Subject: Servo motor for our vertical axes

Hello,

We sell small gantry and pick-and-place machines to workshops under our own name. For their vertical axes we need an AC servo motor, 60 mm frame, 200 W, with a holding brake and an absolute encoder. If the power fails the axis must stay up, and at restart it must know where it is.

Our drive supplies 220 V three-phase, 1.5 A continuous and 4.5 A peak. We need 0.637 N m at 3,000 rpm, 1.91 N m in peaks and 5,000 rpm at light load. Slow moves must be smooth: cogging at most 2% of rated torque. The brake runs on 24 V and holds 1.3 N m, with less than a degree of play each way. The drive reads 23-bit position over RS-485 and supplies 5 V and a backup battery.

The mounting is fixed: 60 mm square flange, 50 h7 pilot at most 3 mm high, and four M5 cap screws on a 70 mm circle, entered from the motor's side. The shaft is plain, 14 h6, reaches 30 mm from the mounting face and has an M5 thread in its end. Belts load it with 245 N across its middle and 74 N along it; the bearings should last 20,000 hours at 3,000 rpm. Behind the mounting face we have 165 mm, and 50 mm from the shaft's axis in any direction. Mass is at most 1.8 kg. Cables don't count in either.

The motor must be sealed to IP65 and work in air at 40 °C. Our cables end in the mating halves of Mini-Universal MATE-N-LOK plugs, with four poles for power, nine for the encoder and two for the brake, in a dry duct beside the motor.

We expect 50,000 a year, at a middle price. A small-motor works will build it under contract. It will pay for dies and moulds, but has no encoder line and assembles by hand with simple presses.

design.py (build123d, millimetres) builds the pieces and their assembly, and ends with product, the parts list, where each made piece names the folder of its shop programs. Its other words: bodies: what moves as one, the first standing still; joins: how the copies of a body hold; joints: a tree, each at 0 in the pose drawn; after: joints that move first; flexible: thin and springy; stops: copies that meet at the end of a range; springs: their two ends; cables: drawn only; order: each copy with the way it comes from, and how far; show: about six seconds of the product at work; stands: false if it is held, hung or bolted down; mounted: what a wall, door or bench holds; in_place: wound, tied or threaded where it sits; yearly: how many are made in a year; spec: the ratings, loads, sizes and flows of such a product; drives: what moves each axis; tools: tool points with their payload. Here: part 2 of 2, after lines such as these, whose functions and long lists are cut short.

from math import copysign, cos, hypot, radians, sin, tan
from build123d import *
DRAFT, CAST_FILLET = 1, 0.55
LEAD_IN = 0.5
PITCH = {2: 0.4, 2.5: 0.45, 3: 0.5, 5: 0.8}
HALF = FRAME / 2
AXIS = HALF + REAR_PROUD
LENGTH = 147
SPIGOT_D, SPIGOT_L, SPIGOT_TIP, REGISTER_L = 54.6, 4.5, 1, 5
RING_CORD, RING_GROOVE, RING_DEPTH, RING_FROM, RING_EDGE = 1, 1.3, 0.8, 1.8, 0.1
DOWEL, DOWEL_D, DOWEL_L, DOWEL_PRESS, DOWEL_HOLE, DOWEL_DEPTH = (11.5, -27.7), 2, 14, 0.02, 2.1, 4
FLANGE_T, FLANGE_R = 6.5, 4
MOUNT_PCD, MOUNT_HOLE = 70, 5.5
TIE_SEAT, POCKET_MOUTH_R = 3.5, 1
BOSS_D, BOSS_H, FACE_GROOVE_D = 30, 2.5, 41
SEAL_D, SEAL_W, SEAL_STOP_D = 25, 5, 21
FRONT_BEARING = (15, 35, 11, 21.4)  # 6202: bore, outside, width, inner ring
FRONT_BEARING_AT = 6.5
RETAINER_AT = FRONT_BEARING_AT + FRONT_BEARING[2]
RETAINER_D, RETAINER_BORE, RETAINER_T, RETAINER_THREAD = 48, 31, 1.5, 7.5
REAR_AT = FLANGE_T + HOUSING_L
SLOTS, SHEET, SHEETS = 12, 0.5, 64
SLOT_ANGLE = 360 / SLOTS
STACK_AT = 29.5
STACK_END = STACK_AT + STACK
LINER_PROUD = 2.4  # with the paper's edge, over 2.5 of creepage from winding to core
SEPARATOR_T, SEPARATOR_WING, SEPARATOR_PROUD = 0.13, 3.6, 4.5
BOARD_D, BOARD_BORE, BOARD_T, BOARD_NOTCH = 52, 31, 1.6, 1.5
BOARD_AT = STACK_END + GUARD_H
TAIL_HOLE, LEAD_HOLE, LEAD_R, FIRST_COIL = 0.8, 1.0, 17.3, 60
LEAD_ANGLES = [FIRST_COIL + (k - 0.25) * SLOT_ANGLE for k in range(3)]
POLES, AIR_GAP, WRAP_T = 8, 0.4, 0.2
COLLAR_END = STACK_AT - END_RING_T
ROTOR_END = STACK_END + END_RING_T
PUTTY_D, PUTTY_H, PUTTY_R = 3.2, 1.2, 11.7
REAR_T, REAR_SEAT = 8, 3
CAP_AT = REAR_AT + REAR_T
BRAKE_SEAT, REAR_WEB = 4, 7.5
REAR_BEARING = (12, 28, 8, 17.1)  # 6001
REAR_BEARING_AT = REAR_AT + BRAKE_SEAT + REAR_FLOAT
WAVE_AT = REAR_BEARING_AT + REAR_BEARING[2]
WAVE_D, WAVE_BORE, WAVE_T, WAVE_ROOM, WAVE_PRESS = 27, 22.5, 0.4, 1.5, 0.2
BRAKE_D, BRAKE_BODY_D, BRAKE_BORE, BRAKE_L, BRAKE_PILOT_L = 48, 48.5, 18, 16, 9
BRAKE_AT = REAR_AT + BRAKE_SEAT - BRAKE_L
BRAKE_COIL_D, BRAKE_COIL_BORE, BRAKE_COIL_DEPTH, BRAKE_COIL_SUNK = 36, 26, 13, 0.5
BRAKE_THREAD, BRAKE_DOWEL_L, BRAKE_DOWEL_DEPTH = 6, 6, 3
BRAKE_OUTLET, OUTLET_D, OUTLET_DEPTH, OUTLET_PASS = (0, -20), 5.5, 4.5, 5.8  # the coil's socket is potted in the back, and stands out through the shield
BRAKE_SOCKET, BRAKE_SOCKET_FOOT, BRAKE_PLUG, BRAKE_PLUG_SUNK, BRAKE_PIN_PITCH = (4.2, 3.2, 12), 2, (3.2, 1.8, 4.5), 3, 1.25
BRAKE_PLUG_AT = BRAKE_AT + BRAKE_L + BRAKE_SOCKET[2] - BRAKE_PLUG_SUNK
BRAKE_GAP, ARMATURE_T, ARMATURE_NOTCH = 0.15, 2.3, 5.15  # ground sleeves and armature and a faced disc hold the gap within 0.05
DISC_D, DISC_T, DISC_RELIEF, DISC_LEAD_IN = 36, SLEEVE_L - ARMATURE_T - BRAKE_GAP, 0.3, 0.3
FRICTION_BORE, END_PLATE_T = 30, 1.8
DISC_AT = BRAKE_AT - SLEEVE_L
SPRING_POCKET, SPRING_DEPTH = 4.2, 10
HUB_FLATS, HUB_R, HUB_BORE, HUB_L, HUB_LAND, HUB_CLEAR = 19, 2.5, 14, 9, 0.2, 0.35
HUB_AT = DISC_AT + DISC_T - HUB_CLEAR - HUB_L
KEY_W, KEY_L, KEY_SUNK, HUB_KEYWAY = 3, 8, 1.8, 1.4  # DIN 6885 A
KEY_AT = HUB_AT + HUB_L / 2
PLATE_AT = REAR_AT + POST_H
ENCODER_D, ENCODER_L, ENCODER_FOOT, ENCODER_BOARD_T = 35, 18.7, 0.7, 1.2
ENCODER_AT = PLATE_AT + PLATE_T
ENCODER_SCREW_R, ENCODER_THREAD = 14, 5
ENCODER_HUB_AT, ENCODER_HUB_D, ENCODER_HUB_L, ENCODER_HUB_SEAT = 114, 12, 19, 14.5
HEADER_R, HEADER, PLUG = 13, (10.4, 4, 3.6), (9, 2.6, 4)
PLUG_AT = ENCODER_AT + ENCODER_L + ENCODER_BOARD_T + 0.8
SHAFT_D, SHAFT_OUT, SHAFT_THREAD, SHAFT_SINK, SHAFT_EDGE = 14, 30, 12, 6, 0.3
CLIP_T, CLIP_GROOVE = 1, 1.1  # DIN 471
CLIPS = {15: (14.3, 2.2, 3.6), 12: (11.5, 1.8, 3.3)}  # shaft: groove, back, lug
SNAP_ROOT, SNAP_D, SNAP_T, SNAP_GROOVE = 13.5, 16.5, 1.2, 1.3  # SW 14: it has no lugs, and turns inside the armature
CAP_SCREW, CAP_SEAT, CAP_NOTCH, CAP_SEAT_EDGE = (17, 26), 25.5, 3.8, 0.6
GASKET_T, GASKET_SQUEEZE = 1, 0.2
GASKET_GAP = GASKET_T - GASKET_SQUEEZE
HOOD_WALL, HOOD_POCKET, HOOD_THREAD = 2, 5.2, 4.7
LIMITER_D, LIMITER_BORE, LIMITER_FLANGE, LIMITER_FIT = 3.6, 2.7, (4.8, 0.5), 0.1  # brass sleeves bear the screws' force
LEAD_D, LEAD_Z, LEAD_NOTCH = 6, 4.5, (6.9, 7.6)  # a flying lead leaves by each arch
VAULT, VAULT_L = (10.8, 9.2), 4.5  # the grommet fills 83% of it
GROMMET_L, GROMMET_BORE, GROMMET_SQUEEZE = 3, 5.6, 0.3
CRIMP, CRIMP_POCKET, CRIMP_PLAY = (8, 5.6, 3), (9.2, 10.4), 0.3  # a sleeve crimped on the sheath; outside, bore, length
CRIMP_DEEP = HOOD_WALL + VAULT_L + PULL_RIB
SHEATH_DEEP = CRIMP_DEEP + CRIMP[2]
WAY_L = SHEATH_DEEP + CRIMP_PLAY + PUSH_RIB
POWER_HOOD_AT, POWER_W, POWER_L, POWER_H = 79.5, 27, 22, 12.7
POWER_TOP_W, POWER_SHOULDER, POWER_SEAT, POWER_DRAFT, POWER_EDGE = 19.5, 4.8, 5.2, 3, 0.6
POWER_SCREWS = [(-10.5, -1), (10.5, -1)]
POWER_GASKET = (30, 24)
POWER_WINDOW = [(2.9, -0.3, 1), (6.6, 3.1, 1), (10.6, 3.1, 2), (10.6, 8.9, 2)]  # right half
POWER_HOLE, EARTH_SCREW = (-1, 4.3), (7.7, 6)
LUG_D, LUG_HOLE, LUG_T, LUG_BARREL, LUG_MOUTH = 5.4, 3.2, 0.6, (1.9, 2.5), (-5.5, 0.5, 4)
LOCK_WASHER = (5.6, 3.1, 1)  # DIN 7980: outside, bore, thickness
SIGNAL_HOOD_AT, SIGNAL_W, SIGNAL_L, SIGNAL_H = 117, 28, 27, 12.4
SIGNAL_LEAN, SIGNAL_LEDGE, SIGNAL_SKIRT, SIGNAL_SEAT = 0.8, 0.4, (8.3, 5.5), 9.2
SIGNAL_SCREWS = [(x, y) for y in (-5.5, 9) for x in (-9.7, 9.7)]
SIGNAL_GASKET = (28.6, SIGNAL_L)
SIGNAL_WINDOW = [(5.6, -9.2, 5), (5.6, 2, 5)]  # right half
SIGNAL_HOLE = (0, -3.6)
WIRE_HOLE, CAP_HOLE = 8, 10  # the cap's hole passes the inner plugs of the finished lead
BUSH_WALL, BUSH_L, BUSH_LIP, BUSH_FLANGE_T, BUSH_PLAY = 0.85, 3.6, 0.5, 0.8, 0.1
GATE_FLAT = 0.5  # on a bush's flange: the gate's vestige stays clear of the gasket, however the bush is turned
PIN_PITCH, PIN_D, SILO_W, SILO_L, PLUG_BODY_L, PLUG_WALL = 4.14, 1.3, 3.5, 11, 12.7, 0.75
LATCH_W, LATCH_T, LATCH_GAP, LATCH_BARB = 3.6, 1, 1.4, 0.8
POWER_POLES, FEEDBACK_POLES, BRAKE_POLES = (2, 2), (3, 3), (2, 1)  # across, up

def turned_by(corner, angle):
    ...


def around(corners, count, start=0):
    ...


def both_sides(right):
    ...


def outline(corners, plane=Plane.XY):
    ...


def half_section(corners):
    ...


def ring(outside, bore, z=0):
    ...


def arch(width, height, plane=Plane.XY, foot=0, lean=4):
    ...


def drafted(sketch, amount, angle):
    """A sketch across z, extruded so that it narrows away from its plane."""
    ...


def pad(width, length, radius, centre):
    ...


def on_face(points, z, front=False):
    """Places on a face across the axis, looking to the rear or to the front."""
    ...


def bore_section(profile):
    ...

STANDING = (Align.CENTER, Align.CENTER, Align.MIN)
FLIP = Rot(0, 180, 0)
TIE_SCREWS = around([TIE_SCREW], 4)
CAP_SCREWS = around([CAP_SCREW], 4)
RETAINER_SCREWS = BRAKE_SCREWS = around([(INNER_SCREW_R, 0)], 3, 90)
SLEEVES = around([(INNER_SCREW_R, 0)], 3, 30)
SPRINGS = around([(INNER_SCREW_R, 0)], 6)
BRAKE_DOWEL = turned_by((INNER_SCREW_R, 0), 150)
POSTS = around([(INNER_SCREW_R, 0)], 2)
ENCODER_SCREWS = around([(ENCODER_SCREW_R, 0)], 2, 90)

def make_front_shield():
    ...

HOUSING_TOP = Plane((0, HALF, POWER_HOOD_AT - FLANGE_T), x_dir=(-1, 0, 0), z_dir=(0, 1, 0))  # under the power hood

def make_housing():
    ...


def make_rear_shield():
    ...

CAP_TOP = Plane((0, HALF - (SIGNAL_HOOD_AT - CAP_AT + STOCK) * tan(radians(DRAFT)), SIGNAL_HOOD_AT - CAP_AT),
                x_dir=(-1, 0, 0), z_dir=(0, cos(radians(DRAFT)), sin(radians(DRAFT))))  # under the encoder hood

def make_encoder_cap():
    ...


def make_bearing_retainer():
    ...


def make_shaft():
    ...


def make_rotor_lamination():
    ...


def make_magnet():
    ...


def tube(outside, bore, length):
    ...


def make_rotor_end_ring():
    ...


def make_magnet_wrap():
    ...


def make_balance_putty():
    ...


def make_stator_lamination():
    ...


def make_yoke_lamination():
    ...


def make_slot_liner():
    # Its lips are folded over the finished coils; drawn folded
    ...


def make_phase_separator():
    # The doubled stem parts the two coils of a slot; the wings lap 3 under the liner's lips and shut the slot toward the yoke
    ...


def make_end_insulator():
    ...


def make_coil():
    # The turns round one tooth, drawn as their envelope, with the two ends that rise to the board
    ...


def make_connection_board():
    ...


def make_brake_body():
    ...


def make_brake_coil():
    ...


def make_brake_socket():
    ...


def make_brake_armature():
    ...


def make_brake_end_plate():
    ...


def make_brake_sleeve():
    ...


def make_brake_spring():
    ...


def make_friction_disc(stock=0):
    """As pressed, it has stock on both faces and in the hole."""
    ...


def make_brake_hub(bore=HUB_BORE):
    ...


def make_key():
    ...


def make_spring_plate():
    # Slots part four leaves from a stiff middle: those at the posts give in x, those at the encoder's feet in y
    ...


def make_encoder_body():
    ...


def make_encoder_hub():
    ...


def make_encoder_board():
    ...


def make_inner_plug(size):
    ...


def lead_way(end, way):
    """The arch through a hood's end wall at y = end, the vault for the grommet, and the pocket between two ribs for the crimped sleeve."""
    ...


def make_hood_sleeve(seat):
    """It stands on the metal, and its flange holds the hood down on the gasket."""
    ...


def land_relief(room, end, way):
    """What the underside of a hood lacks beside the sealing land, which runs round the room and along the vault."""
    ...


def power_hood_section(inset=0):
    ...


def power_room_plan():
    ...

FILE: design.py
def power_hood_rooms():
    x, y = POWER_W / 2 - HOOD_WALL, POWER_L / 2 - HOOD_WALL
    with BuildPart() as rooms:
        add(drafted(power_room_plan(), POWER_H, 2))
        for side in (-1, 1):
            add(drafted(pad(4.4, 3.8, 1, (side * (x - 2.2), 1.9 - y, 0)), POWER_H, 2))
        extrude(power_hood_section(HOOD_WALL), POWER_L, both=True, mode=Mode.INTERSECT)
    return rooms.part


def power_hood_outside():
    with BuildPart() as hood:
        with BuildSketch():
            RectangleRounded(POWER_W, POWER_L, 1.2)
        extrude(amount=POWER_H + 1, taper=POWER_DRAFT)
        extrude(power_hood_section(), POWER_L, both=True, mode=Mode.INTERSECT)
        fillet(hood.edges().group_by(Axis.Z)[-1].filter_by(Axis.X), POWER_EDGE)
    return hood.part


def make_power_hood():
    with BuildPart() as hood:
        add(power_hood_outside())
        add(power_hood_rooms(), mode=Mode.SUBTRACT)
        add(lead_way(-POWER_L / 2, 1), mode=Mode.SUBTRACT)
        with BuildSketch(Plane.XY.offset(POWER_H + 1)):
            for x, y in POWER_SCREWS:
                SlotCenterPoint((1.3 * x, y), (x, y), HOOD_POCKET + 0.2)
        extrude(amount=POWER_SEAT - LIMITER_FLANGE[1] - POWER_H - 1, taper=DRAFT, mode=Mode.SUBTRACT)
        add(land_relief(power_room_plan(), -POWER_L / 2, 1), mode=Mode.SUBTRACT)
        with Locations(POWER_SCREWS):
            Hole((LIMITER_D - LIMITER_FIT) / 2)
    return hood.part


def encoder_hood_outside():
    (high, low), end = SIGNAL_SKIRT, SIGNAL_L / 2
    with BuildPart() as hood:
        with BuildSketch():  # the skirt leans back in front, and its top edge drops toward the rear
            RectangleRounded(SIGNAL_W, SIGNAL_L, 2)
        with BuildSketch(Plane.XY.offset(high)):
            with Locations((0, (SIGNAL_LEAN - 0.15) / 2)):
                RectangleRounded(SIGNAL_W - 0.3, SIGNAL_L - SIGNAL_LEAN - 0.15, 2)
        loft()
        extrude(outline([(-8, high), (-3, low), (end, low), (end, high)], Plane.YZ), SIGNAL_W, both=True, mode=Mode.SUBTRACT)
        with BuildSketch():  # the crown
            with Locations((0, SIGNAL_LEAN / 2)):
                RectangleRounded(SIGNAL_W - 2 * SIGNAL_LEDGE, SIGNAL_L - SIGNAL_LEAN - 2 * SIGNAL_LEDGE, 2 - SIGNAL_LEDGE)
        extrude(amount=SIGNAL_H, taper=DRAFT)
        fillet(hood.edges().group_by(Axis.Z)[-1], 1)
    return hood.part


def encoder_room_plan():
    front, back = HOOD_WALL + SIGNAL_LEAN - SIGNAL_L / 2, SIGNAL_L / 2 - WAY_L
    tower, bay = HOOD_POCKET / 2 + 1.4, SIGNAL_W / 2 - HOOD_WALL - SIGNAL_LEDGE
    x, y = SIGNAL_SCREWS[1]
    return outline(both_sides([(x - tower, front, 1), (x - tower, y + tower, 2.5), (bay, y + tower, 1), (bay, back, 1)]))


def encoder_hood_rooms():
    with BuildPart() as rooms:
        add(drafted(encoder_room_plan(), SIGNAL_H - HOOD_WALL, DRAFT))
        for x, y in SIGNAL_SCREWS:
            add(drafted(pad(4.4, 2.8, 1, (x, y - 4.4, 0)), SIGNAL_SEAT - HOOD_WALL - LIMITER_FLANGE[1], DRAFT))
    return rooms.part


def make_encoder_hood():
    with BuildPart() as hood:
        add(encoder_hood_outside())
        add(encoder_hood_rooms(), mode=Mode.SUBTRACT)
        add(lead_way(SIGNAL_L / 2, -1), mode=Mode.SUBTRACT)
        with BuildSketch(Plane.XY.offset(SIGNAL_H + 1)):
            with Locations(SIGNAL_SCREWS[:2]):  # the front heads are sunk
                Circle(HOOD_POCKET / 2)
            for x, y in SIGNAL_SCREWS[2:]:  # the rear heads stand in open corners
                with Locations((x + copysign(HOOD_POCKET / 2, x), y + HOOD_POCKET / 2)):
                    RectangleRounded(2 * HOOD_POCKET, 2 * HOOD_POCKET, HOOD_POCKET / 2)
        extrude(amount=SIGNAL_SEAT - LIMITER_FLANGE[1] - SIGNAL_H - 1, taper=DRAFT, mode=Mode.SUBTRACT)
        add(land_relief(encoder_room_plan(), SIGNAL_L / 2, -1), mode=Mode.SUBTRACT)
        with Locations(SIGNAL_SCREWS):
            Hole((LIMITER_D - LIMITER_FIT) / 2)
    return hood.part


def gasket(size, window, screws):
    with BuildPart() as sheet:
        with BuildSketch():
            RectangleRounded(*size, 2)
            add(outline(both_sides(window)), mode=Mode.SUBTRACT)
        extrude(amount=GASKET_T)
        with Locations(screws):
            Hole(LIMITER_D / 2)
    return sheet.part


def make_power_gasket():
    return gasket(POWER_GASKET, POWER_WINDOW, POWER_SCREWS)


def make_encoder_gasket():
    return gasket(SIGNAL_GASKET, SIGNAL_WINDOW, SIGNAL_SCREWS)


def make_grommet():
    with BuildPart() as grommet:
        extrude(arch(VAULT[0] + 2 * GROMMET_SQUEEZE, VAULT[1] + GROMMET_SQUEEZE, foot=-LEAD_Z), GROMMET_L)
        Hole(GROMMET_BORE / 2)
    return grommet.part


def make_crimp_sleeve():
    return tube(*CRIMP)


def wire_bush(hole):
    shank, bore, flange = (hole - BUSH_PLAY) / 2, hole / 2 - BUSH_WALL, hole / 2 + BUSH_LIP
    with BuildPart() as bush:
        revolve(half_section([(bore, BUSH_FLANGE_T, 0.5), (bore - 0.05, -BUSH_L), (shank - 0.3, -BUSH_L), (shank, LEAD_IN - BUSH_L), (shank, 0),
                              (flange, 0), (flange, BUSH_FLANGE_T)]))
        split(bisect_by=Plane.YZ.offset(flange - GATE_FLAT), keep=Keep.BOTTOM)
    return bush.part


def make_wire_bush():
    return wire_bush(WIRE_HOLE)


def make_cap_bush():
    return wire_bush(CAP_HOLE)


def grid(counts, pitch):
    across, up = counts
    return [((i - (across - 1) / 2) * pitch, (k - (up - 1) / 2) * pitch) for k in range(up) for i in range(across)]


def cavities(poles):
    """A plug's contacts in the order of their numbers: row by row, from the latch down."""
    return [(x, -y) for x, y in grid(poles, PIN_PITCH)]


def plug_size(poles):
    return [count * PIN_PITCH + 2 * PLUG_WALL for count in poles]


def make_lead_plug(poles):
    """The wires enter at z = 0; the first silo is round, which keys the plug."""
    (width, height), (first, *others) = plug_size(poles), cavities(poles)
    root, low, tip = PLUG_BODY_L / 2, height / 2 + LATCH_GAP, PLUG_BODY_L + SILO_L / 2
    latch = [(height / 2, root - LATCH_T), (low, root - LATCH_T), (low, 0), (low + LATCH_T, 0), (low + LATCH_T, tip), (low, tip),
             (low - LATCH_BARB, tip - 2), (low, tip - 2), (low, root), (height / 2, root)]
    with BuildPart() as plug:
        extrude(pad(width, height, 0.5, (0, 0, 0)), PLUG_BODY_L)
        with BuildSketch(Plane.XY.offset(PLUG_BODY_L)):
            with Locations(first):
                Circle(SILO_W / 2)
            with Locations(others):
                RectangleRounded(SILO_W, SILO_W, 0.4)
            with Locations(first, *others):
                Circle(PIN_D, mode=Mode.SUBTRACT)
        extrude(amount=SILO_L)
        extrude(outline(latch, Plane.YZ), LATCH_W / 2, both=True)
    return plug.part


def make_earth_lug():
    (x, y, z), (barrel, length) = LUG_MOUTH, LUG_BARREL
    with BuildPart() as lug:
        with BuildSketch():
            Circle(LUG_D / 2)
            with Locations((0, y)):
                Rectangle(LUG_T - x - length, 1.4, align=(Align.MAX, Align.CENTER))
            Circle(LUG_HOLE / 2, mode=Mode.SUBTRACT)
        extrude(amount=LUG_T)
        with Locations((x + length - LUG_T / 2, y)):  # cranked up over the wire bush
            Box(LUG_T, 1.4, z, align=STANDING)
        with BuildSketch(Plane.YZ.offset(x)):
            with Locations((y, z)):
                Circle(barrel / 2)
        extrude(amount=length)
    return lug.part


# ---- Standard parts
def screw(d, length, head, key, socket_depth):
    tip = 0.12 * d
    with BuildPart() as piece:
        revolve(bore_section([(d / 2 - tip, -length), (d / 2, tip - length), (d / 2, 0), *head]))
        with BuildSketch(Plane.XY.offset(head[-1][1])):
            RegularPolygon(key / 2, 6, major_radius=False)
        extrude(amount=-socket_depth, mode=Mode.SUBTRACT)
    return piece.part


def make_cap_screw(d, length):
    head, key = {2: (3.8, 1.5), 2.5: (4.5, 2), 3: (5.5, 2.5)}[d]  # ISO 4762
    return screw(d, length, [(head / 2, 0), (head / 2, d, d / 10)], key, 0.55 * d)


def make_button_screw(length):
    return screw(3, length, [(2.85, 0), (2.85, 0.3), (1.9, 1.65, 1.2)], 2, 1.04)  # ISO 7380 M3


def make_dowel(length):
    with BuildPart() as pin:
        Cylinder(DOWEL_D / 2, length, align=STANDING)
        chamfer(pin.edges().filter_by(GeomType.CIRCLE), DOWEL_D / 10)
    return pin.part


def make_inner_ring(bore, outside, width, land):
    with BuildPart() as race:
        extrude(ring(land, bore), width)
        chamfer(race.edges().filter_by(GeomType.CIRCLE).group_by(SortBy.RADIUS)[0], 0.3)
    return race.part


def make_outer_ring(bore, outside, width, land):
    with BuildPart() as race:
        extrude(ring(outside, land + 0.1), width)
        chamfer(race.edges().filter_by(GeomType.CIRCLE).group_by(SortBy.RADIUS)[-1], 0.3)
        for z in (0, width - 0.3):  # the shields lie below the faces
            extrude(ring(outside + bore - land, land, z), 0.3, mode=Mode.SUBTRACT)
    return race.part


def make_circlip(shaft):
    root, back, lug = CLIPS[shaft]
    eyes = [turned_by((0, (root + lug) / 2), a) for a in (-15, 15)]
    with BuildPart() as clip:
        with BuildSketch():
            with Locations((0, -back / 4)):
                Circle(root / 2 + 0.75 * back)
            with Locations(eyes):
                Circle(lug / 2 - 0.1)
                Circle(0.85, mode=Mode.SUBTRACT)
            Circle(root / 2, mode=Mode.SUBTRACT)
            Rectangle(1, root, align=(Align.CENTER, Align.MIN), mode=Mode.SUBTRACT)
        extrude(amount=CLIP_T)
    return clip.part


def make_split_ring(outside, bore, thickness):
    with BuildPart() as piece:
        with BuildSketch():
            add(ring(outside, bore))
            Rectangle(bore / 8, outside, align=(Align.CENTER, Align.MIN), mode=Mode.SUBTRACT)
        extrude(amount=thickness)
    return piece.part


def make_wave_washer():
    rise = (WAVE_ROOM + WAVE_PRESS - WAVE_T) / 2
    edges = [Edge.make_spline([(*turned_by((d / 2, 0), a), rise * (1 + cos(radians(3 * a)))) for a in range(0, 360, 15)], periodic=True)
             for d in (WAVE_BORE, WAVE_D)]
    with BuildPart() as washer:
        add(Solid.extrude(Face.make_surface_from_curves(*edges), (0, 0, WAVE_T)))
    return washer.part


def make_o_ring():
    with BuildPart() as seal:
        Torus(SPIGOT_D / 2 - RING_DEPTH + RING_CORD / 2, RING_CORD / 2)
    return seal.part


def make_shaft_seal():
    lip, rim = SHAFT_D / 2 - 0.15, SEAL_D / 2 + 0.05
    face = [(lip + 0.15, 0), (lip + 2.9, 0, 0.3), (lip + 3.3, 0.7, 0.3), (rim - 1.3, 0.7, 0.3), (rim - 1, 0), (rim, 0, 0.4)]
    back = [(rim, SEAL_W - 0.6), (rim - 0.5, SEAL_W), (rim - 1.5, SEAL_W), (rim - 1.5, 2), (lip + 1.8, 2), (lip + 1.8, SEAL_W - 0.7),
            (lip + 0.6, SEAL_W - 0.7), (lip, SEAL_W - 1.4), (lip + 0.8, 1.3)]
    with BuildPart() as seal:
        revolve(half_section(face + back))
    return seal.part


# ---- Places
def at(y):
    """On the axis, y behind the mounting face."""
    return Location(Plane((0, y, AXIS), x_dir=(-1, 0, 0), z_dir=(0, 1, 0)))


def pattern(points, y, front=False):
    return [at(y) * place for place in on_face(points, 0, front)]


def on_floor(x, y, way, poles):
    """A plug that lies on the floor, latch up, and points to the rear (1) or to the front (-1)."""
    return Location(Plane((x, y, plug_size(poles)[1] / 2), x_dir=(-way, 0, 0), z_dir=(0, way, 0)))


POWER_HOOD = at(FLANGE_T) * Location(HOUSING_TOP) * Pos(0, 0, GASKET_GAP)
SIGNAL_HOOD = at(CAP_AT) * Location(CAP_TOP) * Pos(0, 0, GASKET_GAP)
POWER_ARCH = POWER_HOOD * Pos(0, -POWER_L / 2, LEAD_Z) * Rot(90, 180, 0)  # on the lead, z pointing into the hood
SIGNAL_ARCH = SIGNAL_HOOD * Pos(0, SIGNAL_L / 2, LEAD_Z) * Rot(90, 0, 0)
POWER_PLUG = on_floor(-40, 90, 1, POWER_POLES)
FEEDBACK_PLUG, BRAKE_LEAD_PLUG = on_floor(-54, 112, -1, FEEDBACK_POLES), on_floor(-68, 112, -1, BRAKE_POLES)
RING_MIDDLE = RING_FROM + RING_GROOVE / 2

if __name__ == "__main__":
    stator_sheet, yoke_sheet, rotor_sheet = make_stator_lamination(), make_yoke_lamination(), make_rotor_lamination()
    liner, separator, coil = make_slot_liner(), make_phase_separator(), make_coil()
    insulator, magnet, end_ring, putty, grommet = make_end_insulator(), make_magnet(), make_rotor_end_ring(), make_balance_putty(), make_grommet()
    sleeve, spring, o_ring, crimp = make_brake_sleeve(), make_brake_spring(), make_o_ring(), make_crimp_sleeve()
    power_sleeve, signal_sleeve = make_hood_sleeve(POWER_SEAT), make_hood_sleeve(SIGNAL_SEAT)
    tie_screw, cap_screw, brake_screw, post_screw = (make_cap_screw(3, length) for length in (10, 30, 8, 6))
    power_screw, signal_screw, foot_screw = make_cap_screw(2.5, 10), make_cap_screw(2.5, 14), make_cap_screw(2, 4)
    retainer_screw, end_plate_screw = make_button_screw(8), make_button_screw(14)
    assembly = Compound(children=[
        at(FLANGE_T) * make_housing(),  # Housing-1
        at(0) * make_front_shield(),  # Front shield-1
        at(REAR_AT) * make_rear_shield(),  # Rear shield-1
        at(CAP_AT) * make_encoder_cap(),  # Encoder cap-1
        *[place * tie_screw for place in pattern(TIE_SCREWS, TIE_SEAT, front=True) + pattern(TIE_SCREWS, REAR_AT + REAR_SEAT)],  # Tie screw
        *[place * cap_screw for place in pattern(CAP_SCREWS, CAP_AT + CAP_SEAT)],  # Cap screw
        at(REAR_AT + (REAR_T - DOWEL_L) / 2) * Pos(*DOWEL) * make_dowel(DOWEL_L),  # Dowel-1
        at(REAR_AT + REAR_WEB - BRAKE_DOWEL_L) * Pos(*BRAKE_DOWEL) * make_dowel(BRAKE_DOWEL_L),  # Brake dowel-1
        *[at(y) * o_ring for y in (FLANGE_T + RING_MIDDLE, REAR_AT - RING_MIDDLE, CAP_AT + RING_MIDDLE)],  # O-ring
        at(-BOSS_H) * make_shaft_seal(),  # Shaft seal-1
        at(FRONT_BEARING_AT) * make_outer_ring(*FRONT_BEARING),  # Front bearing outer-1
        at(FRONT_BEARING_AT) * make_inner_ring(*FRONT_BEARING),  # Front bearing inner-1
        at(RETAINER_AT) * make_bearing_retainer(),  # Bearing retainer-1
        *[place * retainer_screw for place in pattern(RETAINER_SCREWS, RETAINER_AT + RETAINER_T)],  # Retainer screw
        at(REAR_BEARING_AT) * make_outer_ring(*REAR_BEARING),  # Rear bearing outer-1
        at(REAR_BEARING_AT) * make_inner_ring(*REAR_BEARING),  # Rear bearing inner-1
        at(WAVE_AT - WAVE_PRESS) * make_wave_washer(),  # Wave washer-1
        at(0) * make_shaft(),  # Shaft-1
        at(FRONT_BEARING_AT - CLIP_T) * make_circlip(15),  # Front circlip-1
        at(HUB_AT + HUB_L) * make_split_ring(SNAP_D, SNAP_ROOT, SNAP_T),  # Hub circlip-1
        at(WAVE_AT) * make_circlip(12),  # Rear circlip-1
        *[at(STACK_AT + k * SHEET) * rotor_sheet for k in range(SHEETS)],  # Rotor lamination
        *[at(STACK_AT) * Rot(0, 0, k * 360 / POLES) * magnet for k in range(POLES)],  # Magnet
        at(STACK_AT) * make_magnet_wrap(),  # Magnet wrap-1
        *[at(y) * end_ring for y in (COLLAR_END, STACK_END)],  # Rotor end ring
        *[place * putty for place in pattern([(PUTTY_R, 0)], COLLAR_END, front=True) + pattern([(0, PUTTY_R)], ROTOR_END)],  # Balance putty
        *[at(STACK_AT + k * SHEET) * stator_sheet for k in range(SHEETS)],  # Stator lamination
        *[at(STACK_AT + k * SHEET) * yoke_sheet for k in range(SHEETS)],  # Yoke lamination
        *[at(STACK_AT - LINER_PROUD) * Rot(0, 0, (k + 0.5) * SLOT_ANGLE) * liner for k in range(SLOTS)],  # Slot liner
        *[at(STACK_AT - SEPARATOR_PROUD) * Rot(0, 0, (k + 0.5) * SLOT_ANGLE) * separator for k in range(SLOTS)],  # Phase separator
        *[place * insulator for place in (at(STACK_AT) * FLIP, at(STACK_END))],  # End insulator
        *[at(STACK_AT) * Rot(0, 0, FIRST_COIL + k * SLOT_ANGLE) * coil for k in range(SLOTS)],  # Stator coil
        at(BOARD_AT) * make_connection_board(),  # Connection board-1
        at(KEY_AT) * Pos(HUB_BORE / 2 - KEY_SUNK, 0, 0) * Rot(0, 90, 0) * make_key(),  # Key-1
        at(HUB_AT) * make_brake_hub(),  # Brake hub-1
        at(DISC_AT) * Rot(0, 0, 45) * make_friction_disc(),  # Friction disc-1
        at(BRAKE_AT) * make_brake_body(),  # Brake body-1
        at(BRAKE_AT + BRAKE_COIL_SUNK) * make_brake_coil(),  # Brake coil-1
        at(BRAKE_AT + BRAKE_L) * Pos(*BRAKE_OUTLET) * make_brake_socket(),  # Brake socket-1
        at(BRAKE_PLUG_AT) * Pos(*BRAKE_OUTLET) * make_inner_plug(BRAKE_PLUG),  # Brake plug-1
        *[place * spring for place in pattern(SPRINGS, BRAKE_AT - BRAKE_GAP)],  # Brake spring
        at(DISC_AT + DISC_T) * make_brake_armature(),  # Brake armature-1
        *[place * sleeve for place in pattern(SLEEVES, DISC_AT)],  # Brake sleeve
        at(DISC_AT - END_PLATE_T) * make_brake_end_plate(),  # Brake end plate-1
        *[place * end_plate_screw for place in pattern(SLEEVES, DISC_AT - END_PLATE_T, front=True)],  # End plate screw
        *[place * brake_screw for place in pattern(BRAKE_SCREWS, REAR_AT + REAR_WEB)],  # Brake screw
        at(PLATE_AT) * make_spring_plate(),  # Spring plate-1
        *[place * post_screw for place in pattern(POSTS, ENCODER_AT)],  # Post screw
        *[place * foot_screw for place in pattern(ENCODER_SCREWS, PLATE_AT, front=True)],  # Encoder screw
        at(ENCODER_AT) * make_encoder_body(),  # Encoder body-1
        at(ENCODER_HUB_AT) * make_encoder_hub(),  # Encoder hub-1
        at(ENCODER_AT + ENCODER_L) * make_encoder_board(),  # Encoder board-1
        at(ENCODER_HUB_AT + ENCODER_HUB_SEAT) * make_cap_screw(3, 12),  # Centre screw-1
        at(PLUG_AT) * Pos(0, HEADER_R) * make_inner_plug(PLUG),  # Encoder plug-1
        POWER_HOOD * Pos(*POWER_HOLE, -GASKET_GAP) * make_wire_bush(),  # Wire bush-1
        SIGNAL_HOOD * Pos(*SIGNAL_HOLE, -GASKET_GAP) * make_cap_bush(),  # Cap bush-1
        POWER_HOOD * Pos(*EARTH_SCREW, -GASKET_GAP) * make_earth_lug(),  # Earth lug-1
        POWER_HOOD * Pos(*EARTH_SCREW, LUG_T - GASKET_GAP) * make_split_ring(*LOCK_WASHER),  # Earth washer-1
        POWER_HOOD * Pos(*EARTH_SCREW, LUG_T + LOCK_WASHER[2] - GASKET_GAP) * make_button_screw(6),  # Earth screw-1
        POWER_HOOD * Pos(0, 0, -GASKET_GAP) * make_power_gasket(),  # Power gasket-1
        POWER_HOOD * make_power_hood(),  # Power hood-1
        *[POWER_HOOD * Pos(*point) * power_sleeve for point in POWER_SCREWS],  # Power hood sleeve
        *[POWER_HOOD * place * power_screw for place in on_face(POWER_SCREWS, POWER_SEAT)],  # Power hood screw
        SIGNAL_HOOD * Pos(0, 0, -GASKET_GAP) * make_encoder_gasket(),  # Encoder gasket-1
        SIGNAL_HOOD * make_encoder_hood(),  # Encoder hood-1
        *[SIGNAL_HOOD * Pos(*point) * signal_sleeve for point in SIGNAL_SCREWS],  # Encoder hood sleeve
        *[SIGNAL_HOOD * place * signal_screw for place in on_face(SIGNAL_SCREWS, SIGNAL_SEAT)],  # Encoder hood screw
        *[place * Pos(0, 0, HOOD_WALL) * grommet for place in (POWER_ARCH, SIGNAL_ARCH)],  # Grommet
        *[place * Pos(0, 0, CRIMP_DEEP) * crimp for place in (POWER_ARCH, SIGNAL_ARCH)],  # Crimp sleeve
        POWER_PLUG * make_lead_plug(POWER_POLES),  # Power plug-1
        FEEDBACK_PLUG * make_lead_plug(FEEDBACK_POLES),  # Feedback plug-1
        BRAKE_LEAD_PLUG * make_lead_plug(BRAKE_POLES),  # Brake lead plug-1
    ])


# ---- Wiring
def spot(place, x, y, z=0):
    return [round(v, 2) for v in (place * Pos(x, y, z)).position]


def via(place, point, way):
    return ["frame", spot(place, *point), [round(v, 3) for v in ((place * Pos(*way)).position - place.position).normalized()]]


POWER_WIRE, SIGNAL_WIRE, COIL_END = 1.1, 0.8, 0.5  # 0.3 mm2 and 0.08 mm2, ETFE; the brake coil's sleeved ends
LEAD_BEND, LEAD_STRAIGHT, STRIPPED = 20, 3, 18
WIRE_R = BRAKE_D / 2 + POWER_WIRE  # in the wire way, clear of the armature
POWER_CORES = dict(zip(["red", "blue", "green", "yellow"], grid((2, 2), 1.5)))  # U, V, earth, W; earth is green and yellow
SIGNAL_CORES = dict(zip(["grey", "white", "brown", "yellow", "black", "blue", "red", "orange", "purple"], grid((3, 3), 1)))  # the last two feed the brake
POWER_LAY, SIGNAL_LAY = 110, 270  # the cores have turned so far where they leave the sheath for their plugs

POWER_PINS = {  # cavities 1 to 4: U, V, W, earth
    colour: turned_by(POWER_CORES[colour], POWER_LAY) for colour in ["red", "blue", "yellow", "green"]}
SIGNAL_PINS = {  # cavities 1 to 7: screen, battery minus and plus, data minus, 0 V, data plus, 5 V; then the brake's plug
    colour: turned_by((x, -y), SIGNAL_LAY) for colour, (x, y) in SIGNAL_CORES.items()}
POWER_END = Location(Plane((POWER_PLUG.position.X, POWER_PLUG.position.Y - STRIPPED, LEAD_D / 2), x_dir=(-1, 0, 0), z_dir=(0, 1, 0)))
SIGNAL_END = Location(Plane((FEEDBACK_PLUG.position.X - LEAD_D / 2, FEEDBACK_PLUG.position.Y + STRIPPED, LEAD_D / 2), z_dir=(0, -1, 0), x_dir=(1, 0, 0)))


def wire(d, colour, *points):
    return {"d": d, "finish": f"{colour} plastic", "through": points}


def sheath(place, end):
    """From the crimped sleeve out through the arch, over the left edge and down to the floor."""
    start, way = (place * Pos(0, 0, -LEAD_STRAIGHT)).position, -place.z_axis.direction.Y
    x, y = end.position.X, start.Y + way * LEAD_BEND
    return {"d": LEAD_D, "finish": "black rubber", "through": [
        via(place, (0, 0, SHEATH_DEEP), (0, 0, -1)), via(place, (0, 0, -LEAD_STRAIGHT), (0, 0, -1)),
        via(Location(), (-LEAD_BEND, y, start.Z), (-1, 0, 0)),
        via(Location(), (x, y, start.Z + x + LEAD_BEND), (0, 0, -1)),
        via(end, (0, 0, 0), (0, 0, 1))]}


def fan(d, cores, end, pins):
    """The cores from the end of a sheath to their contacts."""
    return [wire(d, colour, via(end, (*core, 0), (0, 0, 1)), via(plug, (*pin, 0), (0, 0, 1))) for (colour, core), (plug, pin) in zip(cores.items(), pins)]


def contacts(plug, poles):
    return [(plug, pin) for pin in cavities(poles)]


def phase_wire(k, colour):
    (x, z), across = POWER_CORES[colour], POWER_HOLE[0] + 1.4 * (k - 1)
    low, board, pad = WIRE_R - HALF - GASKET_GAP, at(BOARD_AT + BOARD_T), turned_by((LEAD_R, 0), LEAD_ANGLES[k])
    bend, start = (LEAD_Z + z - low) / 2, SHEATH_DEEP - POWER_L / 2
    return wire(POWER_WIRE, colour,
                via(POWER_ARCH, (-x, z, SHEATH_DEEP), (0, 0, 1)),
                via(POWER_HOOD, (across, start + bend, low + bend), (0, 0, -1)),
                via(POWER_HOOD, (across, start, low), (0, -1, 0)),
                via(board, (-across, WIRE_R, 6.5), (0, 0, -1)),
                via(board, (*pad, 0.5), (pad[0] + across, pad[1] - WIRE_R, -4)))


def earth_wire():
    x, z = POWER_CORES["green"]
    return wire(POWER_WIRE, "green",
                via(POWER_ARCH, (-x, z, SHEATH_DEEP), (0, 0, 1)),
                via(POWER_HOOD, (x - 0.4, 3, LEAD_Z + z - 0.4), (0, 1, -0.3)),
                via(POWER_HOOD * Pos(*EARTH_SCREW, -GASKET_GAP), LUG_MOUTH, (1, 0, -0.2)))


def through_cap(colour):
    """A core of the signal lead, from the sheath down through the cap's bush."""
    (x, z), bush = SIGNAL_CORES[colour], SIGNAL_HOOD * Pos(*SIGNAL_HOLE)
    return [via(SIGNAL_ARCH, (x, z, SHEATH_DEEP), (0, 0, 1)), *[via(bush, (x, -z, depth), (0, 0, -1)) for depth in (-0.5, -4.4)]]


def encoder_wire(k, colour):
    x, plug, over = 3 - k, at(PLUG_AT + PLUG[2]), ENCODER_D / 2 + 1.3
    bend = (over - HEADER_R) / 2
    return wire(SIGNAL_WIRE, colour, *through_cap(colour),
                via(at(SIGNAL_HOOD_AT + 4), (x, over, 0), (0, 0, 1)),
                via(plug, (x, over, 0), (0, 0, 1)),
                via(plug, (x, over - bend, bend), (0, -1, 0)),
                via(plug, (x, HEADER_R, 0), (0, 0, -1)))


def brake_wire(k, colour):
    """Half a turn round the encoder gives slack."""
    side, loop = (k - 0.5) * BRAKE_PIN_PITCH, at(ENCODER_AT + 7 + k)
    return wire(SIGNAL_WIRE, colour, *through_cap(colour),
                *[via(loop * Rot(0, 0, angle), (-BRAKE_OUTLET[1], 0, z), (0, 1, rise)) for angle, z, rise in ((115, -4.5, 1), (160, 0, 0), (205, 0, 0), (245, 0, 0))],
                via(at(BRAKE_PLUG_AT + BRAKE_PLUG[2]) * Pos(*BRAKE_OUTLET), (side, 0, 0), (0, 0, -1)))


def coil_end(k, colour):
    side = (k - 0.5) * BRAKE_PIN_PITCH
    return wire(COIL_END, colour,
                via(at(BRAKE_AT + BRAKE_L) * Pos(*BRAKE_OUTLET), (side, 0, -BRAKE_SOCKET_FOOT), (0, 0, -1)),
                via(at(BRAKE_AT + BRAKE_L - OUTLET_DEPTH + COIL_END), (side, 0.2 - BRAKE_COIL_D / 2, 0), (0, 1, 0)))


# ---- Product
def copies(name, count, first=1):
    return [f"{name}-{k}" for k in range(first, first + count)]


def made(name, material, finish, **more):
    return {name: {"folder": name.lower().replace(" ", "_"), "material": material, "finish": finish, **more}}


def put(names, way, travel):
    return {"put": names if isinstance(names, list) else [names], "from": way, "travel": travel}


def pack(name, sheets):
    """The sheets are stacked in their die and bonded; from then on they are handled as one."""
    return {"group": name, "steps": [{"put": sheets[:1]}, *[put(sheet, REAR, 5) for sheet in sheets[1:]]]}


FRONT, REAR, ABOVE = [0, -1, 0], [0, 1, 0], [0, 0, 1]
CAP_NORMAL = [0, sin(radians(DRAFT)), cos(radians(DRAFT))]
STATOR_SHEETS, YOKE_SHEETS, ROTOR_SHEETS = (copies(f"{core} lamination", SHEETS) for core in ("Stator", "Yoke", "Rotor"))
COILS, LINERS, MAGNETS = copies("Stator coil", SLOTS), copies("Slot liner", SLOTS), copies("Magnet", POLES)
END_RINGS, SEPARATORS = copies("Rotor end ring", 2), copies("Phase separator", SLOTS)
POWER_SLEEVES, SIGNAL_SLEEVES = copies("Power hood sleeve", len(POWER_SCREWS)), copies("Encoder hood sleeve", len(SIGNAL_SCREWS))
LOCKED = "with locking patch"
ENCODER = "23-bit absolute optical encoder, 35 mm, RS-485, 5 V 0.6 W"

product = {
    "name": "AC servo motor, 60 mm frame, 200 W, with brake",
    "yearly": 50000,
    "pieces": {
        **made("Housing", "aluminium 6063-T6", "black paint", inside="aluminium"),
        **made("Front shield", "aluminium A380", "aluminium", inside="black paint"),  # black all over but for the turned faces
        **made("Rear shield", "aluminium A380", "black paint"),
        **made("Encoder cap", "aluminium A380", "black paint"),
        **made("Bearing retainer", "steel DC01", "zinc steel"),
        **made("Shaft", "alloy steel 42CrMo4", "steel"),
        **made("Rotor lamination", "electrical steel M400-50A", "steel"),  # phosphate-insulated
        **made("Rotor end ring", "aluminium 5052-H32", "aluminium"),
        **made("Stator lamination", "electrical steel M400-50A", "steel"),  # phosphate-insulated
        **made("Yoke lamination", "electrical steel M400-50A", "steel"),  # phosphate-insulated
        **made("End insulator", "PBT-GF30 V0", "#e6dcc0 plastic"),
        **made("Connection board", "FR4", "green plastic"),
        **made("Brake hub", "sintered steel", "steel"),
        **made("Friction disc", "bakelite", "#5a4632 plastic"),  # phenolic friction compound with a friction of 0.4 or more at 120 C
        **made("Brake body", "sintered steel", "blackened steel"),  # soft magnetic iron
        **made("Brake spring", "spring steel", "steel"),
        **made("Brake armature", "steel DC01", "blackened steel"),
        **made("Brake end plate", "steel DC01", "blackened steel"),
        **made("Spring plate", "stainless spring steel 301", "stainless steel"),
        **made("Power hood", "PA6-GF30 V0", "black plastic"),
        **made("Encoder hood", "PA6-GF30 V0", "black plastic"),
        **made("Power gasket", "rubber NBR", "black rubber"),
        **made("Encoder gasket", "rubber NBR", "black rubber"),
        **made("Wire bush", "PA6 V0", "white plastic"),
        **made("Cap bush", "PA6 V0", "white plastic"),
        **made("Grommet", "rubber NBR", "black rubber"),
        "Stator coil": {"bought": "enamelled copper wire 0.45 mm, class F, 85 turns", "material": "copper", "finish": "copper", "grams": 11},  # all wound one way; U, V, W in turn
        "Slot liner": {"bought": "creased slot liner, aramid paper 0.18 mm, class H", "material": "aramid paper", "finish": "white plastic"},
        "Phase separator": {"bought": "T-folded phase separator, aramid paper 0.13 mm, class H", "material": "aramid paper", "finish": "white plastic"},
        "Magnet": {"bought": "NdFeB N42SH crowned arc magnet R11 x 2.9 x 32", "material": "NdFeB", "finish": "nickel", "grams": 5.8},  # north and south outward in turn
        "Magnet wrap": {"bought": "glass-fibre banding tape with epoxy", "material": "glass fibre", "finish": "#d8cf9c plastic", "grams": 1},
        "Balance putty": {"bought": "epoxy balancing resin putty", "material": "epoxy resin", "finish": "blue plastic", "grams": 0.02},
        "Brake coil": {"bought": "solenoid coil 24 V 7 W, class F", "material": "copper", "finish": "copper", "grams": 31},
        "Brake socket": {"bought": "keyed socket, 2-pole, 1.25 mm pitch, 50 V 1 A", "finish": "white plastic", "grams": 0.2},
        "Brake plug": {"bought": "keyed crimp plug, 2-pole, 1.25 mm pitch, 50 V 1 A", "finish": "white plastic", "grams": 0.1},
        "Brake sleeve": {"bought": "steel spacer sleeve 3.2 x 5 x 7, ends ground", "material": "steel", "finish": "steel"},
        "Encoder body": {"bought": ENCODER, "finish": "aluminium", "grams": 32, "threads": [
            {"male": False, "d": 2, "pitch": PITCH[2], "from": [x, y, 0], "to": [x, y, ENCODER_THREAD]} for x, y in ENCODER_SCREWS]},
        "Encoder hub": {"bought": ENCODER, "finish": "brass", "grams": 14},
        "Encoder board": {"bought": ENCODER, "finish": "green plastic", "grams": 4},
        "Encoder plug": {"bought": "keyed crimp plug, 7-pole, 1 mm pitch", "finish": "white plastic", "grams": 0.2},
        "Power plug": {"bought": "latching plug Mini-Universal MATE-N-LOK, 4-pole, 600 V 7 A", "finish": "black plastic", "grams": 2},
        "Feedback plug": {"bought": "latching plug Mini-Universal MATE-N-LOK, 9-pole", "finish": "black plastic", "grams": 4},
        "Brake lead plug": {"bought": "latching plug Mini-Universal MATE-N-LOK, 2-pole", "finish": "black plastic", "grams": 1},
        "Crimp sleeve": {"bought": "strain-relief crimp sleeve 8 x 3 for 6 mm cable", "material": "aluminium", "finish": "aluminium"},
        "Power hood sleeve": {"bought": "flanged compression limiter for M2.5, knurled, 3.6 x 6", "material": "brass", "finish": "nickel"},
        "Encoder hood sleeve": {"bought": "flanged compression limiter for M2.5, knurled, 3.6 x 10", "material": "brass", "finish": "nickel"},
        "Earth lug": {"bought": "crimp ring terminal M3, 0.5 mm2", "material": "copper", "finish": "zinc steel"},
        "Front bearing outer": {"bought": "BEARING 6202"},  # both bearings are 2Z C3; balls and shields are drawn with the outer ring
        "Front bearing inner": {"bought": "BEARING 6202"},
        "Rear bearing outer": {"bought": "BEARING 6001"},
        "Rear bearing inner": {"bought": "BEARING 6001"},
        "Wave washer": {"bought": "wave spring washer 22.5 x 27 x 0.4, free height 2.5, 75 N as fitted", "material": "spring steel", "finish": "blackened steel", "flexible": True},
        "Front circlip": {"bought": "circlip DIN 471 15 x 1", "material": "spring steel", "finish": "blackened steel", "flexible": True},
        "Hub circlip": {"bought": "circlip without lugs SW 14 x 1.2", "material": "spring steel", "finish": "blackened steel", "flexible": True},
        "Rear circlip": {"bought": "circlip DIN 471 12 x 1", "material": "spring steel", "finish": "blackened steel", "flexible": True},
        "Key": {"bought": "parallel key DIN 6885 A 3 x 3 x 8", "material": "steel C45", "finish": "steel"},
        "Shaft seal": {"bought": "radial lip seal TC 14 x 25 x 5 NBR", "material": "rubber NBR", "finish": "black rubber", "grams": 3},
        "O-ring": {"bought": "ORING 53x1", "material": "rubber NBR"},
        "Dowel": {"bought": "ISO2338 2x14"},
        "Brake dowel": {"bought": "ISO2338 2x6"},
        "Tie screw": {"bought": f"ISO4762 M3x10 {LOCKED}", "finish": "zinc steel"},
        "Cap screw": {"bought": f"ISO4762 M3x30 {LOCKED}", "finish": "blackened steel"},
        "Brake screw": {"bought": f"ISO4762 M3x8 {LOCKED}"},
        "Post screw": {"bought": f"ISO4762 M3x6 {LOCKED}"},
        "Centre screw": {"bought": f"ISO4762 M3x12 {LOCKED}"},
        "Encoder screw": {"bought": f"ISO4762 M2x4 {LOCKED}"},
        "Power hood screw": {"bought": f"ISO4762 M2.5x10 {LOCKED}", "finish": "zinc steel"},
        "Encoder hood screw": {"bought": f"ISO4762 M2.5x14 {LOCKED}", "finish": "blackened steel"},
        "Retainer screw": {"bought": f"ISO7380 M3x8 {LOCKED}"},
        "End plate screw": {"bought": f"ISO7380 M3x14 {LOCKED}"},
        "Earth screw": {"bought": "ISO7380 M3x6", "finish": "zinc steel"},
        "Earth washer": {"bought": "lock washer DIN 7980 M3", "material": "spring steel", "finish": "zinc steel"},
    },
    "bodies": {  # the friction disc also floats along its hub
        "frame": ["Housing-1"],
        "rotor": ["Shaft-1", *ROTOR_SHEETS, *MAGNETS, "Magnet wrap-1", *END_RINGS, *copies("Balance putty", 2),
                  "Front bearing inner-1", "Rear bearing inner-1", "Front circlip-1", "Hub circlip-1", "Rear circlip-1",
                  "Key-1", "Brake hub-1", "Friction disc-1", "Encoder hub-1", "Centre screw-1"],
        "armature": ["Brake armature-1"],
    },
    "joins": [
        *[[a, b, "glue"] for stack in (STATOR_SHEETS, YOKE_SHEETS, ROTOR_SHEETS) for a, b in zip(stack, stack[1:])],  # adhesive is dosed onto the strip in the die
        *[[teeth, yoke, "press"] for teeth, yoke in zip(STATOR_SHEETS, YOKE_SHEETS)],
        *[[sheet, "Housing-1", "press"] for sheet in YOKE_SHEETS[:-3]],  # shrunk in with retaining compound, but for three sheets over the relief
        *[[sheet, "Shaft-1", "press"] for sheet in ROTOR_SHEETS + END_RINGS],  # on the knurl
        *[[liner, STATOR_SHEETS[SHEETS // 2], "glue"] for liner in LINERS],  # impregnating resin bonds papers, insulators and coils to all they touch
        *[[separator, liner, "glue"] for separator, liner in zip(SEPARATORS, LINERS)],
        ["End insulator-1", STATOR_SHEETS[0], "glue"], ["End insulator-2", STATOR_SHEETS[-1], "glue"],
        *[[coil, "End insulator-1", "glue"] for coil in COILS],
        *[[coil, "Connection board-1", "solder"] for coil in COILS],
        *[[magnet, other, "glue"] for magnet in MAGNETS for other in (*END_RINGS, "Magnet wrap-1")],  # the main bond is to the sheets of the core
        *[[putty, end_ring, "glue"] for putty, end_ring in zip(copies("Balance putty", 2), END_RINGS)],
        ["Front bearing inner-1", "Shaft-1", "press"], ["Rear bearing inner-1", "Shaft-1", "press"],
        ["Shaft seal-1", "Front shield-1", "press"], ["Dowel-1", "Rear shield-1", "press"], ["Brake dowel-1", "Rear shield-1", "press"],
        ["Wire bush-1", "Housing-1", "glue"], ["Cap bush-1", "Encoder cap-1", "glue"],
        *[[sleeve, "Power hood-1", "press"] for sleeve in POWER_SLEEVES], *[[sleeve, "Encoder hood-1", "press"] for sleeve in SIGNAL_SLEEVES],
        ["Brake coil-1", "Brake body-1", "glue"], ["Brake socket-1", "Brake body-1", "glue"],  # potted
        ["Encoder plug-1", "Encoder board-1", "press"], ["Brake plug-1", "Brake socket-1", "press"],  # friction latches that are pulled by hand
    ],
    "joints": [
        {"name": "shaft", "type": "hinge", "on": "frame", "moves": "rotor", "at": [0, 0, AXIS], "axis": FRONT, "after": {"brake release": BRAKE_GAP}},
        {"name": "brake release", "type": "slide", "on": "frame", "moves": "armature", "at": [0, BRAKE_AT - BRAKE_GAP, AXIS], "axis": REAR, "range": [0, BRAKE_GAP]},
    ],
    "stops": [{"joint": "brake release", "at": BRAKE_GAP, "between": ["Brake armature-1", "Brake body-1"]},
              {"joint": "brake release", "at": 0, "between": ["Brake armature-1", "Friction disc-1"]}],
    "springs": [{"copy": name, "from": ["frame", spot(at(BRAKE_AT + SPRING_DEPTH), *p)], "to": ["armature", spot(at(BRAKE_AT - BRAKE_GAP), *p)]}
                for name, p in zip(copies("Brake spring", len(SPRINGS)), SPRINGS)],
    "drives": [{"joint": "shaft", "by": ["Stator coil-2", "Magnet-3"], "rated": 0.637, "peak": 1.91, "speed": 5000 * 6, "brake": True}],
    "tools": [{"on": "Shaft-1", "at": [0, -SHAFT_OUT / 2, AXIS], "payload_kg": 25}],
    # Supply rails, all from the servo drive in its cabinet, which also holds fuses, overload protection, safe torque off and the brake's relay:
    #   220 V three-phase, 1.2 A rated, 3.6 A peak: power plug, red, blue and yellow cores of the power lead, connection board, twelve coils in star
    #   protective earth: power plug, green-yellow core, lug, lock washer and screw on bare metal of the housing
    #   24 V, 0.3 A: brake lead plug, a twisted pair outside the signal lead's screen, keyed plug and socket, brake coil; it meets no mains wire
    #   5 V, 0.12 A, 3.6 V battery, RS-485 pair and screen: feedback plug, seven cores of the signal lead, keyed plug on the encoder's board
    "cables": [  # inside a sheath its cores aren't drawn
        sheath(POWER_ARCH, POWER_END), *fan(POWER_WIRE, POWER_PINS, POWER_END, contacts(POWER_PLUG, POWER_POLES)),
        *[phase_wire(k, colour) for k, colour in enumerate(["red", "blue", "yellow"])], earth_wire(),
        sheath(SIGNAL_ARCH, SIGNAL_END),
        *fan(SIGNAL_WIRE, SIGNAL_PINS, SIGNAL_END, contacts(FEEDBACK_PLUG, FEEDBACK_POLES)[:7] + contacts(BRAKE_LEAD_PLUG, BRAKE_POLES)),
        *[encoder_wire(k, colour) for k, colour in enumerate(list(SIGNAL_CORES)[:7])],
        *[part(k, colour) for k, colour in enumerate(list(SIGNAL_CORES)[7:]) for part in (brake_wire, coil_end)],
    ],
    "order": [
        pack("star", STATOR_SHEETS), pack("yoke", YOKE_SHEETS), pack("rotor core", ROTOR_SHEETS),
        {"group": "stator", "steps": [  # the power lead is soldered to the board on the bench, and the whole is tested and impregnated
            {"put": ["@star"]}, put("End insulator-1", FRONT, 10), put("End insulator-2", REAR, 10), put(LINERS, REAR, 45),
            *[{"put": [coil], "in_place": "wound"} for coil in COILS],
            put(SEPARATORS, REAR, 45), put("@yoke", FRONT, 45), put("Connection board-1", REAR, 10)]},
        {"group": "housing", "steps": [  # the lead is drawn out through its hole while both ends of the housing are open
            {"put": ["Housing-1"]}, put("@stator", FRONT, 70), put("Wire bush-1", ABOVE, 10)]},
        {"group": "rotor", "steps": [
            {"put": ["Shaft-1"]}, put(END_RINGS[0], REAR, 100), put("@rotor core", REAR, 100),
            *[put(magnet, spot(at(0) * Pos(0, -AXIS), *way), 10) for magnet, way in zip(MAGNETS, around([(1, 0)], POLES))],
            put(END_RINGS[1], REAR, 70), {"put": ["Magnet wrap-1"], "in_place": "wound"},
            put("Balance putty-1", FRONT, 62), put("Balance putty-2", REAR, 66),
            put(["Front bearing inner-1", "Front bearing outer-1"], FRONT, 50), put("Front circlip-1", FRONT, 40),
            put("Key-1", [-1, 0, 0], 15), put("Brake hub-1", REAR, 58), put("Hub circlip-1", REAR, 48)]},
        {"group": "brake", "steps": [  # a mandrel centres the disc until the springs hold it; gap and torque are checked here
            {"put": ["Brake body-1"]}, put("Brake coil-1", FRONT, 15), put("Brake socket-1", REAR, 10),
            put(copies("Brake spring", 6), FRONT, 15), put("Brake armature-1", FRONT, 10),
            put(copies("Brake sleeve", 3), FRONT, 10), put("Friction disc-1", FRONT, 10), put("Brake end plate-1", FRONT, 10),
            put(copies("End plate screw", 3), FRONT, 15)]},
        {"group": "rear shield", "steps": [  # shield, bearing and brake go on, and are pulled off, as one
            {"put": ["Rear shield-1"]}, put("Dowel-1", REAR, 25), put("Brake dowel-1", FRONT, 15), put("O-ring-2", FRONT, 10), put("O-ring-3", REAR, 15),
            put("Wave washer-1", FRONT, 20), put(["Rear bearing inner-1", "Rear bearing outer-1"], FRONT, 20),
            put("@brake", FRONT, 25), put(copies("Brake screw", 3), REAR, 20)]},
        {"group": "encoder", "steps": [
            {"put": ["Encoder body-1", "Encoder hub-1", "Encoder board-1"]}, put("Spring plate-1", FRONT, 10), put(copies("Encoder screw", 2), FRONT, 10)]},
        {"group": "power hood", "steps": [{"put": ["Power hood-1"]}, put(POWER_SLEEVES, ABOVE, 15)]},
        {"group": "encoder hood", "steps": [{"put": ["Encoder hood-1"]}, put(SIGNAL_SLEEVES, CAP_NORMAL, 15)]},
        {"group": "front shield", "steps": [{"put": ["Front shield-1"]}, put("O-ring-1", REAR, 15)]},
        # The nest holds the shaft: by its rear end while the front shield goes on, then by its output end, which stands on an anvil
        {"put": ["@rotor"]}, put("@front shield", FRONT, 55),
        put("Bearing retainer-1", REAR, 110), put(copies("Retainer screw", 3), REAR, 115),
        put("@housing", REAR, 125), put(copies("Tie screw", 4), FRONT, 20),
        # A sleeve presses on the bearing's inner ring, against the anvil; the brake is released by its socket, and the shaft turned until the hub enters
        put("@rear shield", REAR, 60), put("Rear circlip-1", REAR, 20), put(copies("Tie screw", 4, first=5), REAR, 35),
        put("Shaft seal-1", FRONT, 35),
        put("@encoder", REAR, 20), put("Centre screw-1", REAR, 25), put(copies("Post screw", 2), REAR, 35),
        # The inner plugs of the finished signal lead pass the cap's hole and are seated; then the cap slides down the lead, which is drawn back out
        put("Encoder plug-1", REAR, 10), put("Brake plug-1", REAR, 35),
        put("Encoder cap-1", REAR, 45), put(copies("Cap screw", 4), REAR, 55),
        put("Cap bush-1", CAP_NORMAL, 10), put("Encoder gasket-1", CAP_NORMAL, 20), put(["Grommet-2", "Crimp sleeve-2"], CAP_NORMAL, 20),
        put("@encoder hood", CAP_NORMAL, 20), put(copies("Encoder hood screw", 4), CAP_NORMAL, 25),
        put("Earth lug-1", ABOVE, 10), put("Earth washer-1", ABOVE, 10), put("Earth screw-1", ABOVE, 10),
        put("Power gasket-1", ABOVE, 10), put(["Grommet-1", "Crimp sleeve-1"], ABOVE, 10),
        put("@power hood", ABOVE, 15), put(copies("Power hood screw", 2), ABOVE, 20),
        put(["Power plug-1", "Feedback plug-1", "Brake lead plug-1"], ABOVE, 80),  # the crimped contacts click into their housings
    ],
    "show": [
        {"move": {"brake release": BRAKE_GAP}, "seconds": 0.4},
        {"move": {"shaft": 90}, "seconds": 0.6}, {"move": {"shaft": 180}, "seconds": 0.6},
        {"move": {"shaft": 1080}, "seconds": 2.2, "steady": True}, {"move": {"shaft": 0}, "seconds": 1.8},
        {"move": {"brake release": 0}, "seconds": 0.4},
    ],
    "stands": False,
    "mounted": ["Front shield-1"],
    "spec": {
        "size": [LENGTH + SHAFT_OUT, None, 73.8],
        "grams": 1570,
        "mates": [["Front shield-1", f"PCD {MOUNT_PCD}"], ["Shaft-1", "M5"]],
        "volts": 220, "watts": 200, "ip": 65,
        "loads": [{"on": "Shaft-1", "newtons": 245, "way": [0, 0, -1], "at": [0, -SHAFT_OUT / 2, AXIS]},
                  {"on": "Shaft-1", "newtons": 74, "way": REAR, "at": [0, -SHAFT_OUT, AXIS]},
                  {"joint": "shaft", "newton_metres": 1.91}],
    },
}
